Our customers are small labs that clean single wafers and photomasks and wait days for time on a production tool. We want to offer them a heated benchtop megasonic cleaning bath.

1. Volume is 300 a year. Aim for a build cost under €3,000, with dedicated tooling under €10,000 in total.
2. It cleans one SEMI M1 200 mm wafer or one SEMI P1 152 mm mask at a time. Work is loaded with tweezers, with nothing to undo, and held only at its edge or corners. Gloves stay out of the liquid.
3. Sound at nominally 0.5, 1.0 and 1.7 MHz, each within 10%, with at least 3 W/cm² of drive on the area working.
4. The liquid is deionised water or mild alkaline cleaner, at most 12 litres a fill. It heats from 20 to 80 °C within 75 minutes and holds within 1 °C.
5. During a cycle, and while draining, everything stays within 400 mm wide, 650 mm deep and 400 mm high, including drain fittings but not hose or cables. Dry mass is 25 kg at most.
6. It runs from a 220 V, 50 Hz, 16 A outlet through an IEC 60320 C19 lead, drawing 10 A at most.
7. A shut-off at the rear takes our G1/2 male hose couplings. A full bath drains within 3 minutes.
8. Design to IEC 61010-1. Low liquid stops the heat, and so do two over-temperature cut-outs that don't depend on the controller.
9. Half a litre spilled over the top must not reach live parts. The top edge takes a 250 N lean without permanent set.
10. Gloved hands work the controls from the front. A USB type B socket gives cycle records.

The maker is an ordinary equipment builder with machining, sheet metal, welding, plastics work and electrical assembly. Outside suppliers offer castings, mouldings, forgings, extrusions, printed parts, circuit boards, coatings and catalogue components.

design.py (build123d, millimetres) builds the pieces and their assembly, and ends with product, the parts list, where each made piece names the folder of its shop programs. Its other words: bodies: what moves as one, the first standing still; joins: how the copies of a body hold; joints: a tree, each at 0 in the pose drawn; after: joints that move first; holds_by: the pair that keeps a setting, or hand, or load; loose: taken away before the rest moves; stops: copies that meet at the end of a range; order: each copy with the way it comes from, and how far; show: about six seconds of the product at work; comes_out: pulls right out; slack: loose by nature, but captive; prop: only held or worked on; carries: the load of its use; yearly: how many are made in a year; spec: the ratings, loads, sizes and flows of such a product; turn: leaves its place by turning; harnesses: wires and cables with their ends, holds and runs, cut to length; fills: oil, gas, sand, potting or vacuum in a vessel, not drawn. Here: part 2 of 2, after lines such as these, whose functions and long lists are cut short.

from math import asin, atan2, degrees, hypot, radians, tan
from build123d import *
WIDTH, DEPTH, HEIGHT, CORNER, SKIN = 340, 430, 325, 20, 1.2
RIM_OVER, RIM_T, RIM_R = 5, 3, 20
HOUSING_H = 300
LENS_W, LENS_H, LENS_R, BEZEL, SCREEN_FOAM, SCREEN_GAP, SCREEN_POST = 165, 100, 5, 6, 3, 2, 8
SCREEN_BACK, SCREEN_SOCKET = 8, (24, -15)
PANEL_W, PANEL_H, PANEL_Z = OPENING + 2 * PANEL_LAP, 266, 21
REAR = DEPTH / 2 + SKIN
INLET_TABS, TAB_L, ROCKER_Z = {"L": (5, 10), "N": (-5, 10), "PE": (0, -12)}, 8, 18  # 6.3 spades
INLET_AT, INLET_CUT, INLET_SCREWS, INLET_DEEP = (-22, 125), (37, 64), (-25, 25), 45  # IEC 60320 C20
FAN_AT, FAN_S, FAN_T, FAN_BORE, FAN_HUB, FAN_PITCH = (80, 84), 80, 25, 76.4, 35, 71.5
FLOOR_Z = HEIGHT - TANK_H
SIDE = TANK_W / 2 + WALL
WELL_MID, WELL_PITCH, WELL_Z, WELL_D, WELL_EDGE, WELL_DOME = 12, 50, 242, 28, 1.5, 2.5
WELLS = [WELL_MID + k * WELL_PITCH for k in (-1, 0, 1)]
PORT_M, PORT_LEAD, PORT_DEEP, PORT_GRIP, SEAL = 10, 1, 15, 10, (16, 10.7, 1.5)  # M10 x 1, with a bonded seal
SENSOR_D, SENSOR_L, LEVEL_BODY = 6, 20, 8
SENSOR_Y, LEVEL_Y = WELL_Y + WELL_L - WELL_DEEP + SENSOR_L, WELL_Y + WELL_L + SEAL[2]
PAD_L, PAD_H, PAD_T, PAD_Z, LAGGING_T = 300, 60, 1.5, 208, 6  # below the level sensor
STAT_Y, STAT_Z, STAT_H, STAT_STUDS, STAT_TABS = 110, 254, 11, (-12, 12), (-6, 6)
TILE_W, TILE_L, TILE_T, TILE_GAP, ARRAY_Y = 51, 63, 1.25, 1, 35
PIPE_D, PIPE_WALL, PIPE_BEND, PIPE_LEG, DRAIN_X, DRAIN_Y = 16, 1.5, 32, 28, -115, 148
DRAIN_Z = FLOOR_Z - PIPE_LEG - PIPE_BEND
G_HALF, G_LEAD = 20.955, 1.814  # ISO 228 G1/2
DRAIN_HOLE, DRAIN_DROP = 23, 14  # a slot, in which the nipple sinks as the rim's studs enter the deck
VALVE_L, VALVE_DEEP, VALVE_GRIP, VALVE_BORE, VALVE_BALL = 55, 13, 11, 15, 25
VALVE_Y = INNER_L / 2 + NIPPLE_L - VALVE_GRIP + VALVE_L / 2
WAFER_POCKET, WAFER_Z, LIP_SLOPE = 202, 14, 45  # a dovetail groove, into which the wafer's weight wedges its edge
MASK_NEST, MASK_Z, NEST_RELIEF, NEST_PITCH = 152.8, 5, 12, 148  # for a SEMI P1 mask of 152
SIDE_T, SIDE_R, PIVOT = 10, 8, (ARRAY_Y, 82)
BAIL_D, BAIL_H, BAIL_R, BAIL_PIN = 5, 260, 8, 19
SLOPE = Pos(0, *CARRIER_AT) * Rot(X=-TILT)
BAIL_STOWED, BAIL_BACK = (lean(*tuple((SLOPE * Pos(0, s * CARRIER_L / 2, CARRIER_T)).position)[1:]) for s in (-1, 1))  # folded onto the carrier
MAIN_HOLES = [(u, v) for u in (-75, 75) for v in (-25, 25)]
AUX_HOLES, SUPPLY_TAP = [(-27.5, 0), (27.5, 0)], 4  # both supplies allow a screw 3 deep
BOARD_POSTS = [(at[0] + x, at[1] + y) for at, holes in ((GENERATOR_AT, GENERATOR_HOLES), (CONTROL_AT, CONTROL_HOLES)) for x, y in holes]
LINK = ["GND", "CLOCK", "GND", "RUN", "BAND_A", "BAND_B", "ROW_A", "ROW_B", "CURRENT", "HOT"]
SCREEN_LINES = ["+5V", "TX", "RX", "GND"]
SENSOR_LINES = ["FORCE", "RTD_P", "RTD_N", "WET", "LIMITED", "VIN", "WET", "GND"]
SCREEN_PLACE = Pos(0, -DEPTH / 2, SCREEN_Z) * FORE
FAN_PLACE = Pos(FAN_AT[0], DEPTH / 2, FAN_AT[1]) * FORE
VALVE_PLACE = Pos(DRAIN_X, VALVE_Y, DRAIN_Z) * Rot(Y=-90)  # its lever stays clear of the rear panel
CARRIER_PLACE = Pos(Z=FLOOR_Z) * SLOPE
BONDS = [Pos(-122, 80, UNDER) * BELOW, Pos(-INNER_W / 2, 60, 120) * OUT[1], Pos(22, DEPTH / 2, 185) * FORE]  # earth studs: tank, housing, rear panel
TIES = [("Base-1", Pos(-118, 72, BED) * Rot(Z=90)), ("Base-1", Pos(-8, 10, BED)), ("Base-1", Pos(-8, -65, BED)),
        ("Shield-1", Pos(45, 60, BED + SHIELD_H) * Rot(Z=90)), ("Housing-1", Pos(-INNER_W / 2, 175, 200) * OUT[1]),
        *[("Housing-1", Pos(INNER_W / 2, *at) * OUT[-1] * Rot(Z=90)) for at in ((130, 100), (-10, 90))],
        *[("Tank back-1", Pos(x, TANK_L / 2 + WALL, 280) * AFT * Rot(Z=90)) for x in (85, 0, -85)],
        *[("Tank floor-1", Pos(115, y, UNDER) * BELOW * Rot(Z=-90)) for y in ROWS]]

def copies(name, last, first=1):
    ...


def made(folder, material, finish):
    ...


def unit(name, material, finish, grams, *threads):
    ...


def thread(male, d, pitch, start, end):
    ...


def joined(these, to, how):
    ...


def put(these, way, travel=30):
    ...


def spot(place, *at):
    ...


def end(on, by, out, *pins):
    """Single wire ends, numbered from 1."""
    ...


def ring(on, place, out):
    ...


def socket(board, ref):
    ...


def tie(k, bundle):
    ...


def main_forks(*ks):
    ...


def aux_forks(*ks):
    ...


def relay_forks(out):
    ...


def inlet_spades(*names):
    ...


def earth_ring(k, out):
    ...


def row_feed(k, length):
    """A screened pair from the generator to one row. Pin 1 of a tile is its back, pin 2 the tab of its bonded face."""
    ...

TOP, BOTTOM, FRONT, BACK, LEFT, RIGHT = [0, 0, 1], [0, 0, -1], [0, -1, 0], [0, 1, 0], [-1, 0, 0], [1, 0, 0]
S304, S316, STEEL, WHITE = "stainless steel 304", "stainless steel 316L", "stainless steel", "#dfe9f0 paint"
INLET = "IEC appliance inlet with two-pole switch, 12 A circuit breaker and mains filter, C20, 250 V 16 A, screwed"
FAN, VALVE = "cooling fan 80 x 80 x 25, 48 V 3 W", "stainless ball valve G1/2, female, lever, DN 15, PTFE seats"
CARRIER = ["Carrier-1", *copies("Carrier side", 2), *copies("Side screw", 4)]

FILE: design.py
UPHILL, SQUARE = list(-SLOPE.y_axis.direction), list(SLOPE.z_axis.direction)
COLOURS, EARTH = ["black", "brown", "red", "orange", "yellow", "grey", "violet", "white", "pink", "blue"], "1.5 mm2 green-yellow"
SENSORS = {"Bath sensor-1": (1, 2, 3), "Temperature limiter-1": (4, 5), "Level sensor-1": (6, 7, 8)}  # pins of the socket
SENSOR_TAILS = SENSOR_Y, SENSOR_Y, LEVEL_Y + LEVEL_BODY

HARNESSES = [
    {"name": "Mains", "after": "Tie mount-1",
     "ends": {"inlet": inlet_spades("L", "N"), "main": main_forks(8, 7, 6), "aux": aux_forks(0, 1, 2), "relay": relay_forks(FRONT), "earth": earth_ring(2, RIGHT),
              "heater": {"by": "Mini-Fit 2", "mates": "Heater.plug", "at": [-155, 175, 140], "out": BOTTOM, "row": RIGHT}},
     "holds": {"tie": tie(1, 9), "fork": {"at": [-135, 110, 90], "along": [0, 1, 1]}},
     "runs": [["main", 60, "tie"], ["relay", 105, "tie"], ["tie", 50, "aux"], ["tie", 32, "earth"], ["tie", 95, [-145, 80, 60], "fork", 175, [-105, 125, 105], [-50, 118, 112], "inlet"], ["fork", 90, "heater"]],
     "wires": [["L", "inlet.1", "relay.1", "1.0 mm2 brown", 4.8], ["L", "relay.1", "aux.1", "1.0 mm2 brown", 0.3], ["L", "inlet.1", "main.1", "1.0 mm2 brown", 4.8],
               ["N", "inlet.2", "main.2", "1.0 mm2 blue", 5.1], ["N", "main.2", "aux.2", "1.0 mm2 blue", 0.3], ["N", "inlet.2", "heater.2", "1.0 mm2 blue", 4.5],
               ["HEAT", "relay.2", "heater.1", "1.0 mm2 black", 4.5], *[["PE", "earth.1", f"{supply}.3", "1.0 mm2 green-yellow"] for supply in ("main", "aux")]]},
    {"name": "Heater", "after": "Tie mount-8",
     "ends": {"plug": {"by": "Mini-Fit 2", "mates": "Mains.heater", "at": [-155, 175, 140], "out": TOP, "row": RIGHT},
              "stat": end("Thermostat-1", "flag", BACK, *[[-SIDE - STAT_H - TAB_L / 2, STAT_Y + 3, STAT_Z + v] for v in STAT_TABS]),
              **{f"pad{k}": end(f"Heater pad-{k}", "lead", BACK, *[[s * (SIDE + PAD_T), PAD_L / 2, PAD_Z + v] for v in (18, 22)]) for k, s in ((1, -1), (2, 1))}},
     "holds": {"tie": tie(5, 5) | {"after": "Tie mount-5"}, "fork": {"at": [-155, 178, 235], "along": BOTTOM}, **{f"tank{k}": tie(7 + k, 4) for k in (1, 2, 3)}},
     "runs": [["pad2", 100, [128, 178, 255], "tank1", 86, "tank2", 86, "tank3", 95, "fork"], ["pad1", 75, [-138, 178, 255], "fork"], ["stat", 70, "fork", 38, "tie", 52, "plug"]],
     "wires": [["HEAT", "plug.1", "stat.1", "0.75 mm2 silicone black", 4.5],
               *[[net, start, f"pad{k}.{pin}", f"0.5 mm2 PTFE {colour}", 2.3] for k in (1, 2) for net, start, pin, colour in (("PADS", "stat.2", 1, "brown"), ("N", "plug.2", 2, "blue"))]]},
    {"name": "Inlet earth", "after": "Tie mount-1",
     "ends": {"inlet": inlet_spades("PE"), "stud": earth_ring(1, FRONT), "panel": ring("Weld stud-15", BONDS[2] * Pos(Z=1), BOTTOM) | {"after": "Weld stud-15"}},
     "runs": [["stud", 260, [-150, 120, 55], [-110, 130, 80], [-55, 95, 100], "inlet"], ["inlet", 150, [0, 135, 115], [20, 175, 135], "panel"]],
     "wires": [["PE", "inlet.1", f"{to}.1", EARTH] for to in ("stud", "panel")]},
    {"name": "Bonds", "after": "Tie mount-1",
     "ends": {"stud": earth_ring(3, FRONT),
              **{name: ring(f"Weld stud-{13 + k}", BONDS[k] * Pos(Z=1), FRONT) | {"after": "Base screw-4"} for k, name in enumerate(("tank", "housing"))}},
     "runs": [["stud", 140, [-157, -5, 70], "housing"], ["housing", 115, [-150, 30, 140], "tank"]], "wires": [["PE", "stud.1", "housing.1", EARTH], ["PE", "housing.1", "tank.1", EARTH]]},
    {"name": "Generator supply", "after": "Tie mount-1", "ends": {"supply": main_forks(3, 2), "board": socket("Generator", "J1")}, "holds": {"tie": tie(4, 6.5)},
     "runs": [["supply", 125, [-25, 60, 80], "tie", 110, [90, 35, 100], "board"]],
     "wires": [["GND", "supply.1", "board.1", "2.5 mm2 black", 11.5], ["+48V", "supply.2", "board.2", "2.5 mm2 red", 11.5]]},
    {"name": "Controller supply", "after": "Tie mount-1",
     "ends": {"supply": aux_forks(3, 4), "relay": relay_forks(BACK), "power": socket("Control", "J1"), "heat": socket("Control", "J5")},
     "holds": {"fork": {"at": [-10, 75, 55], "along": FRONT}, "tie1": tie(2, 4), "tie2": tie(3, 4)},
     "runs": [{"via": ["supply", 110, [-70, 95, 62], "fork"], "cover": "sleeve"}, {"via": ["relay", 150, [-22, 190, 50], [-10, 150, 55], "fork"], "cover": "sleeve"},
              ["fork", 75, "tie1", 78, "tie2", 120, [25, -95, 65], "power"], ["tie2", 135, [30, -85, 75], "heat"]],
     "wires": [["GND", "supply.1", "power.2", "AWG24 black", 0.3], ["+24V", "supply.2", "power.1", "AWG24 red", 0.3],
               ["LIMITED", "heat.1", "relay.2", "AWG24 orange", 0.02], ["SWITCHED", "heat.2", "relay.1", "AWG24 grey", 0.02]]},
    {"name": "Link", "after": "Tie mount-1", "ends": {"control": socket("Control", "J6"), "generator": socket("Generator", "J2")},
     "runs": [{"via": ["control", 110, [115, -57, 88], "generator"], "cover": "braid"}],
     "wires": [[net, f"control.{k}", f"generator.{k}", f"AWG26 {COLOURS[k - 1]}", 0.02] for k, net in enumerate(LINK, 1)]},
    {"name": "Screen", "after": "Tie mount-5",
     "ends": {"board": socket("Control", "J3"), "screen": {"on": "Touchscreen-1", "by": "JST XH 4", "at": spot(SCREEN_PLACE, *SCREEN_SOCKET, -SCREEN_POST - SCREEN_BACK), "out": BACK, "row": RIGHT}},
     "runs": [{"via": ["screen", 280, [15, -120, 110], [55, -80, 120], [80, -120, 110], "board"], "cover": "braid"}],
     "wires": [[net, f"board.{k}", f"screen.{k}", f"AWG24 {colour}", 0.6] for k, (net, colour) in enumerate(zip(SCREEN_LINES, ("red", "yellow", "white", "black")), 1)]},
    {"name": "Sensors", "after": "Tie mount-6",
     "ends": {"board": socket("Control", "J4"), **{f"sensor{k}": {"on": on, "by": "lead", "at": [WELLS[k], SENSOR_TAILS[k], WELL_Z], "out": BACK} for k, on in enumerate(SENSORS)}},
     "holds": {"fork": {"at": [88, 202, 225], "along": RIGHT}, "tie1": tie(6, 3.5), "tie2": tie(7, 3.5)},
     "runs": [*[[f"sensor{k}", 145 - k * WELL_PITCH, "fork"] for k in range(3)], {"via": ["fork", 200, [150, 185, 160], "tie1", 143, "tie2", 160, [140, -85, 100], "board"], "cover": "braid"}],
     "wires": [[SENSOR_LINES[pin - 1], f"sensor{k}.{n}", f"board.{pin}", f"AWG26 PTFE {COLOURS[-pin]}", 0.03] for k, pins in enumerate(SENSORS.values()) for n, pin in enumerate(pins, 1)]},
    {"name": "Fan", "after": "Earth nut-5",
     "ends": {"board": socket("Generator", "J6"), "fan": {"on": "Fan frame-1", "by": "lead", "at": spot(FAN_PLACE, -FAN_S / 2, 20, 2), "out": LEFT}},
     "runs": [["fan", 220, [20, 185, 100], [30, 150, 92], [10, 160, 88], [12, 200, 70], "board"]], "wires": [["FAN", "board.1", "fan.1", "AWG26 red", 0.07], ["GND", "board.2", "fan.2", "AWG26 black", 0.07]]},
    row_feed(1, 240), row_feed(2, 250), row_feed(3, 280),
]

product = {
    "name": "Benchtop megasonic cleaning bath",
    "yearly": 300,
    "pieces": {
        "Housing": made("housing", S304, WHITE),
        "Rear header": made("rear_header", S304, WHITE),
        "Deck": made("deck", S304, WHITE),
        "Rear panel": made("rear_panel", S304, WHITE),
        "Base": made("base", "galvanised steel DX51D", "zinc steel"),
        "Fascia": made("fascia", "PC", "#353d46 plastic"),
        "Screen gasket": made("screen_gasket", "foam", "black foam"),
        "Rim gasket": made("rim_gasket", "foam", "dark grey foam"),  # closed-cell silicone sponge
        "Rim": made("rim", S304, STEEL),
        "Tank front": made("tank_front", S304, STEEL),
        "Tank back": made("tank_back", S304, STEEL),
        "Tank floor": made("tank_floor", S304, STEEL),
        "Sensor well": made("sensor_well", S316, "polished stainless steel"),
        "Level port": made("level_port", S316, "polished stainless steel"),
        "Drain pipe": made("drain_pipe", S304, STEEL),
        "Drain nipple": made("drain_nipple", S304, STEEL),
        "Carrier": made("carrier", "PVDF", "white plastic"),
        "Carrier side": made("carrier_side", "PVDF", "white plastic"),
        "Bail": made("bail", S316, STEEL),
        "Heat sink": made("heat_sink", "aluminium 6063-T6", "aluminium"),
        "Shield": made("shield", "aluminium 5052-H32", "aluminium"),
        "Generator board": made("generator_board", "FR4", "green"),
        "Control board": made("control_board", "FR4", "green"),
        "Piezo tile": unit(f"hard PZT piezo plate {TILE_W} x {TILE_L} x {TILE_T}, 125 W, wrap-round electrode", "ceramic PZT", "silver", 31),  # cut to size by its maker
        "Level seal": unit("bonded seal M10, 10.7 x 16 x 1.5, stainless ring with FKM lip", "stainless steel 316", STEEL, 1),
        "Bath sensor": unit("Pt100 sensor, IEC 60751 class A, sleeve 6 x 20, three leads", S304, STEEL, 4),
        "Temperature limiter": unit("thermal cut-out 90 C, opens when hot, sleeve 6 x 20, two leads", S304, STEEL, 4),
        "Level sensor": unit("optical level sensor M10 x 1, glass prism, 24 V, 125 C, PNP output on when wet, three leads", "stainless steel 316", STEEL, 20,
                             thread(True, PORT_M, PORT_LEAD, [0, 0, 0], [0, 0, SEAL[2] + PORT_GRIP])),
        "Heater pad": unit("etched-foil silicone heater pad 300 x 60, 220 V 500 W, with 200 C thermostat and thermal fuse", "silicone", "#b5482f rubber", 55),
        "Lagging": unit("glass-fibre insulation mat 280 x 60 x 6", "glass fibre", "white", 15),
        "Thermostat": unit("snap disc thermostat with fixed flange, opens at 90 C within 3 K, manual reset, 250 V 10 A", "phenolic", "black plastic", 6),
        "Touchscreen": unit("7 inch capacitive TFT touch display, backlit, serial, 5 V 3 W", "glass", "#5fb2e6 plastic", 260),
        "Mains inlet": unit(INLET, "PA6", "black plastic", 75),
        "Mains rocker": unit(INLET, "PC", "red plastic", 1.5),
        "Fan frame": unit(FAN, "PBT-GF30", "black plastic", 44),
        "Fan rotor": unit(FAN, "PBT-GF30", "dark grey plastic", 30),
        "Valve body": unit(VALVE, "stainless steel 316", STEEL, 170,
                           *[thread(False, G_HALF, G_LEAD, [0, s * VALVE_L / 2, 0], [0, s * (VALVE_L / 2 - VALVE_DEEP), 0]) for s in (-1, 1)]),
        "Valve lever": unit(VALVE, "stainless steel 316", "blue plastic", 50),
        "Hose plug": unit("straight-through quick coupling plug, G1/2 male, bore 12", "stainless steel 316", STEEL, 60,
                          thread(True, G_HALF, G_LEAD, [0, 0, 0], [0, 0, -VALVE_GRIP])),
        "Transistor washer": unit("conical spring washer DIN 6796 M3, 3.2 x 7 x 0.6", "spring steel", "zinc steel", 0.15),
        "Rim spacer": unit("small plain washer 6.4 x 11 x 1.6, ISO 7092, stainless A2", S304, STEEL, 0.8),
        "Drain washer": unit("large plain washer 22 x 60 x 4, ISO 7093, stainless A2", S304, STEEL, 77),
        "Drain nut": unit("back nut G1/2, stainless, hexagon 27, 6 thick", S304, STEEL, 14, thread(False, G_HALF, G_LEAD, [0, 0, 0], [0, 0, 6])),
        "Main supply": unit("enclosed power supply 48 V 600 W, 12.5 A, 225 x 124 x 41", "aluminium", "aluminium", 980,
                            *[thread(False, 4, 0.7, [*at, 0], [*at, SUPPLY_TAP]) for at in MAIN_HOLES]),
        "Control supply": unit("enclosed power supply 24 V 50 W, 2.2 A, 99 x 82 x 30", "aluminium", "aluminium", 230,
                               *[thread(False, 3, 0.5, [*at, 0], [*at, SUPPLY_TAP]) for at in AUX_HOLES]),
        "Solid state relay": unit("zero-crossing solid state relay 25 A 240 V AC, input 3 to 32 V DC", "PBT-GF30", "black plastic", 100),
        "RF transformer": unit("potted ferrite RF transformer 2+2 : 6 turns tapped at 4, 0.4 to 2 MHz, 600 VA, 38 x 40 x 24", "ferrite", "black plastic", 85),  # wound to order
        "Transistor": unit("SiC MOSFET C3M0065090D, TO-247", "epoxy", "black plastic", 6),
        "Insulator": unit("alumina thermal pad for TO-247, 20 x 32 x 1.5", "ceramic Al2O3", "white", 3.5),
        "Wafer": unit("silicon wafer 200 mm", "crystal silicon", "#6c7284 plastic", 53) | {"prop": True},
        "Foot": unit("screw-on polyurethane foot 25 x 20, 95 Shore A, with moulded-in washer, 60 kg", "rubber", "black rubber", 9),
        "Tie mount": unit("self-adhesive cable tie mount 19 x 19, acrylic tape for 105 C", "PA6", "white plastic", 0.8),
        "Weld stud": unit("weld stud M4 x 12, ISO 13918 PT, stainless A2", S304, STEEL, 1, thread(True, 4, 0.7, [0, 0, 1], [0, 0, 12])),
        "Thermostat stud": unit("weld stud M3 x 6, ISO 13918 PT, stainless A2", S304, STEEL, 0.4, thread(True, 3, 0.5, [0, 0, 1], [0, 0, 6])),
        **{name: unit("serrated flange nut M4, stainless A2", S304, STEEL, 1.5, thread(False, 4, 0.7, [0, 0, 0], [0, 0, 4.6]))
           for name in ("Rim nut", "Earth nut")},
        "Side screw": {"bought": "ISO4017 M6x25", "material": "PVDF", "finish": "white plastic"},
        **{name: {"bought": size, "material": "stainless steel 316", "finish": STEEL} for size, names in {
            "ISO4032 M3": ["Thermostat nut"], "ISO10642 M3x8": ["Inlet screw"],
            "ISO7045 M4x6": ["Panel screw", "Base screw"], "ISO7045 M4x8": ["Relay screw", "Sink screw"]}.items() for name in names},
        **{name: {"bought": size, "material": "stainless steel 420", "finish": STEEL}  # hardened, to clinch into stainless sheet
           for name, size in {"Inlet nut": "CLINCH M3", "Panel nut": "CLINCH M4", "Screen standoff": "STANDOFF M3x8"}.items()},
        **{name: {"bought": size} for size, names in {
            "ISO7045 M3x5": ["Control supply screw"], "ISO7045 M3x6": ["Screen screw", "Board screw", "Shield screw"],
            "ISO7045 M3x12": ["Transistor screw"], "ISO7045 M4x5": ["Main supply screw"], "ISO7045 M5x10": ["Foot screw"], "TAPPING 4.8x9.5": ["Fan screw"],
            "CLINCH M3": ["Shield nut"], "CLINCH M4": ["Base nut", "Relay nut"], "CLINCH M5": ["Foot nut"],
            "STANDOFF M3x20": ["Board standoff"], "STUD M4x12": ["Earth stud"]}.items() for name in names},
    },
    "bodies": {"frame": ["Base-1"], "carrier": CARRIER, "bail": ["Bail-1"], "wafer": ["Wafer-1"],
               "ball": ["Valve lever-1"], "rocker": ["Mains rocker-1"], "rotor": ["Fan rotor-1"]},
    "joins": [
        *joined(["Tank floor-1", "Rim-1", "Tank back-1"], "Tank front-1", "weld"),  # TIG; the seams and the rim's edges are dressed by hand
        *joined(["Tank floor-1", "Rim-1"], "Tank back-1", "weld"),
        *joined(["Tank floor-1", "Drain nipple-1"], "Drain pipe-1", "weld"),
        *joined([*copies("Sensor well", 2), "Level port-1"], "Tank back-1", "weld"),  # TIG, all round the head
        ["Rear header-1", "Housing-1", "weld"],
        *joined(["Housing-1", "Rear header-1"], "Deck-1", "weld"),  # TIG stitches at 50 pitch and on both sides of each stud
        *joined(copies("Weld stud", 12), "Rim-1", "weld"),  # capacitor discharge
        *joined(copies("Thermostat stud", 2), "Tank back-1", "weld"),
        ["Weld stud-13", "Tank floor-1", "weld"], ["Weld stud-14", "Housing-1", "weld"], ["Weld stud-15", "Rear panel-1", "weld"],
        # Toughened epoxy; glass beads of 0.03 set the line and insulate. It gels at 50 C, the middle of the bath's range, which halves its thermal strain
        *joined(copies("Piezo tile", 12), "Tank floor-1", "glue"),
        *[[f"{name}-1", f"Sensor well-{k}", "glue"] for k, name in enumerate(("Bath sensor", "Temperature limiter"), 1)],  # heat paste, and RTV silicone at the mouth
        *[[f"Heater pad-{k}", other, "glue"] for k in (1, 2) for other in ("Tank front-1", "Tank back-1", f"Lagging-{k}")],  # RTV silicone
        *joined(["Fascia-1", "Screen gasket-1"], "Housing-1", "glue"),
        # Nuts, studs and standoffs are self-clinching: the sheet flows into their undercut
        *joined(copies("Screen standoff", 4) + copies("Panel nut", 6), "Housing-1", "press"),
        *joined(copies("Inlet nut", 2), "Rear panel-1", "press"),
        *joined(copies("Base nut", 6) + copies("Foot nut", 4) + copies("Relay nut", 2) + copies("Shield nut", 4)
                + copies("Board standoff", len(BOARD_POSTS)) + copies("Earth stud", 3), "Base-1", "press"),
        *joined(["RF transformer-1", *copies("Transistor", 2)], "Generator board-1", "solder"),
        *[[f"Tie mount-{k}", host, "glue"] for k, (host, _) in enumerate(TIES, 1)],
        *joined(["Drain nipple-1", "Hose plug-1"], "Valve body-1", "glue"),  # anaerobic sealant seals and locks the parallel threads
    ],
    "joints": [
        {"name": "lift", "type": "slide", "on": "frame", "moves": "carrier", "at": [0, 0, FLOOR_Z], "axis": TOP, "range": [0, 200], "loose": True},  # lifted by hand, between the tank's walls
        {"name": "swing", "type": "hinge", "on": "carrier", "moves": "bail", "at": spot(Pos(Z=FLOOR_Z), 0, *PIVOT), "axis": LEFT,
         "range": [0, BAIL_STOWED + BAIL_BACK], "slack": True},
        {"name": "unload", "type": "slide", "on": "carrier", "moves": "wafer", "at": spot(CARRIER_PLACE, 0, 0, WAFER_Z), "axis": UPHILL, "range": [0, 215],
         "comes_out": True, "holds_by": "hand", "after": {"lift": 180, "swing": BAIL_STOWED}},
        {"name": "drain", "type": "hinge", "on": "frame", "moves": "ball", "at": spot(VALVE_PLACE), "axis": LEFT, "range": [0, 90],
         "holds_by": ["Valve lever-1", "Valve body-1"]},
        {"name": "power", "type": "hinge", "on": "frame", "moves": "rocker", "at": [INLET_AT[0], REAR + 2, INLET_AT[1] + ROCKER_Z], "axis": TOP, "range": [0, 18]},
        {"name": "fan", "type": "hinge", "on": "frame", "moves": "rotor", "at": [FAN_AT[0], DEPTH / 2, FAN_AT[1]], "axis": BACK},
    ],
    "stops": [*[{"joint": "swing", "at": at, "between": ["Bail-1", "Carrier-1"]} for at in (0, BAIL_STOWED + BAIL_BACK)],
              {"joint": "unload", "at": 0, "between": ["Wafer-1", "Carrier-1"]}],
    "order": [
        {"put": ["Tank floor-1"]}, put("Tank front-1", TOP), put("Tank back-1", TOP), put("Rim-1", TOP),
        put([*copies("Sensor well", 2), "Level port-1"], FRONT), put("Drain pipe-1", BOTTOM), put("Drain nipple-1", BACK),
        put(copies("Weld stud", 13), BOTTOM), put(copies("Thermostat stud", 2), LEFT),
        put(copies("Piezo tile", 12), BOTTOM), put(copies("Tie mount", 13, 11), BOTTOM),
        put("Level seal-1", BACK), put(list(SENSORS), BACK),
        put("Heater pad-1", LEFT), put("Heater pad-2", RIGHT), put("Lagging-1", LEFT), put("Lagging-2", RIGHT),
        put("Thermostat-1", LEFT), put(copies("Thermostat nut", 2), LEFT), put(copies("Tie mount", 10, 8), BACK),
        {"group": "cabinet", "steps": [
            {"put": ["Housing-1"]}, put("Rear header-1", BACK), put("Deck-1", TOP), put("Weld stud-14", RIGHT), put(copies("Panel nut", 6), FRONT),
            put(copies("Screen standoff", 4), FRONT), put("Screen gasket-1", BACK), put("Touchscreen-1", BACK),
            put(copies("Screen screw", 4), BACK), put("Fascia-1", FRONT), put("Rim gasket-1", TOP), put(copies("Rim spacer", 12), TOP)]},
        {"put": ["@cabinet"], "path": [[0, 0, -DRAIN_DROP], [0, 25, 0], [0, 0, -156], [0, 20, 0], [0, 0, -70]]},  # hooked over the drain
        put(copies("Rim nut", 8) + copies("Rim nut", 12, 10), BOTTOM, HOUSING_H),
        {"put": ["Rim nut-9"], "path": [[0, 0, -30], [0, 20, 0], [0, 0, -HOUSING_H]]},  # past the screen
        put("Tie mount-5", RIGHT, 15), put(copies("Tie mount", 7, 6), LEFT),
        {"group": "generator", "steps": [
            {"put": ["Heat sink-1"]}, put(copies("Insulator", 2), LEFT), put(copies("Transistor", 2), LEFT),
            put(copies("Transistor washer", 2), LEFT), put(copies("Transistor screw", 2), LEFT), put("Generator board-1", BOTTOM), put("RF transformer-1", TOP)]},
        {"group": "chassis", "steps": [
            {"put": ["Base-1"]}, put(copies("Base nut", 3), RIGHT), put(copies("Base nut", 6, 4), LEFT), put(copies("Foot nut", 4), TOP),
            put(copies("Relay nut", 2) + copies("Shield nut", 4) + copies("Board standoff", len(BOARD_POSTS)) + copies("Earth stud", 3), BOTTOM),
            put(["Main supply-1", "Control supply-1", "Solid state relay-1", "Control board-1"], TOP),
            put("@generator", TOP, 60), put(copies("Main supply screw", 4) + copies("Control supply screw", 2) + copies("Sink screw", 2), BOTTOM),
            put(copies("Relay screw", 2) + copies("Board screw", len(BOARD_POSTS)), TOP), put("Shield-1", TOP, 70), put(copies("Shield screw", 4), TOP),
            put(copies("Foot", 4), BOTTOM), put(copies("Foot screw", 4), BOTTOM), put(copies("Tie mount", 4), TOP), put(copies("Earth nut", 3), TOP)]},
        put("@chassis", BOTTOM, 90), put(copies("Base screw", 3), LEFT), put(copies("Base screw", 6, 4), RIGHT),
        {"put": ["Earth nut-4"], "path": [[0, 0, -30], [80, 0, 0], [0, 180, 0]]}, {"put": ["Earth nut-5"], "path": [[125, 0, 0], [0, 200, 0]]},  # through the open back
        put("Drain washer-1", BACK), put("Drain nut-1", BACK), put(["Valve body-1", "Valve lever-1"], BACK), put("Hose plug-1", BACK),
        {"group": "back", "steps": [
            {"put": ["Rear panel-1"]}, put(["Weld stud-15", *copies("Inlet nut", 2)], FRONT), put("Earth nut-6", FRONT), put(["Mains inlet-1", "Mains rocker-1"], BACK, 70),
            put(copies("Inlet screw", 2), BACK), put(["Fan frame-1", "Fan rotor-1"], FRONT), put(copies("Fan screw", 4), BACK)]},
        {"put": ["@back"], "turn": {"at": [0, DEPTH / 2, PANEL_Z + PANEL_H], "axis": RIGHT, "angle": 15}, "path": [[0, 20, -20], [0, 60, 0]]},  # up under the eave, then swung shut
        put(copies("Panel screw", 6), BACK),
        {"group": "carrier", "steps": [
            {"put": ["Carrier-1"]}, put("Carrier side-1", LEFT), put(copies("Side screw", 2), LEFT), put("Bail-1", RIGHT),
            put("Carrier side-2", RIGHT), put(copies("Side screw", 4, 3), RIGHT), {"put": ["Wafer-1"], "from": UPHILL, "travel": 300}]},
        put("@carrier", TOP, 160),
    ],
    "harnesses": HARNESSES,
    "show": [
        {"move": {"swing": BAIL_STOWED}, "seconds": 0.5}, {"move": {"lift": 180}, "seconds": 0.9}, {"move": {"unload": 70}, "seconds": 0.5},
        {"move": {"unload": 0}, "seconds": 0.5}, {"move": {"lift": 0}, "seconds": 0.9}, {"move": {"swing": 0}, "seconds": 0.5},
        {"move": {"power": 18}, "seconds": 0.2}, {"light": True, "seconds": 0.3}, {"move": {"fan": 1440}, "seconds": 1, "steady": True},
        {"move": {"drain": 90}, "seconds": 0.5}, {"move": {"drain": 0}, "seconds": 0.4},
    ],
    "fills": [{"in": "Tank floor-1", "of": "water", "litres": 10}],
    "carries": [{"on": ["Rim-1"], "newtons": 250}],
    "spec": {
        "size": [WIDTH + 2 * RIM_OVER, None, spot(Pos(Z=FLOOR_Z) * Pos(0, *PIVOT) * Rot(X=BAIL_STOWED), 0, 0, BAIL_H)[2] + BAIL_D / 2],  # to the top of the bail
        "volts": 220, "watts": 1650, "wafer": 200, "range_c": [20, 80], "bar": 0.02,
        "mates": [["Carrier-1", "wafer pocket 200", spot(CARRIER_PLACE, 0, 0, WAFER_Z), SQUARE],
                  ["Carrier-1", "mask nest 152", spot(CARRIER_PLACE, 0, 0, MASK_Z), SQUARE], ["Valve body-1", "G1/2"]],
        "wetted": ["Tank floor-1", "Tank front-1", "Tank back-1", "Drain pipe-1", "Drain nipple-1", "Valve body-1", "Valve lever-1", "Hose plug-1",
                   *copies("Sensor well", 2), "Level port-1", "Level seal-1", "Level sensor-1", "Bail-1", "Wafer-1", *CARRIER],
        "meets": ["DI water"],
        "hot": {"Heater pad-1": 180, "Heater pad-2": 180},
        "flows": [{"of": "water", "bar": 0.02, "in": [DRAIN_X, DRAIN_Y, FLOOR_Z - 3], "out": [DRAIN_X, VALVE_Y + VALVE_L, DRAIN_Z],
                   "open": {"drain": 90}, "shut": {"drain": 0}, "bore": 12}],
    },
}
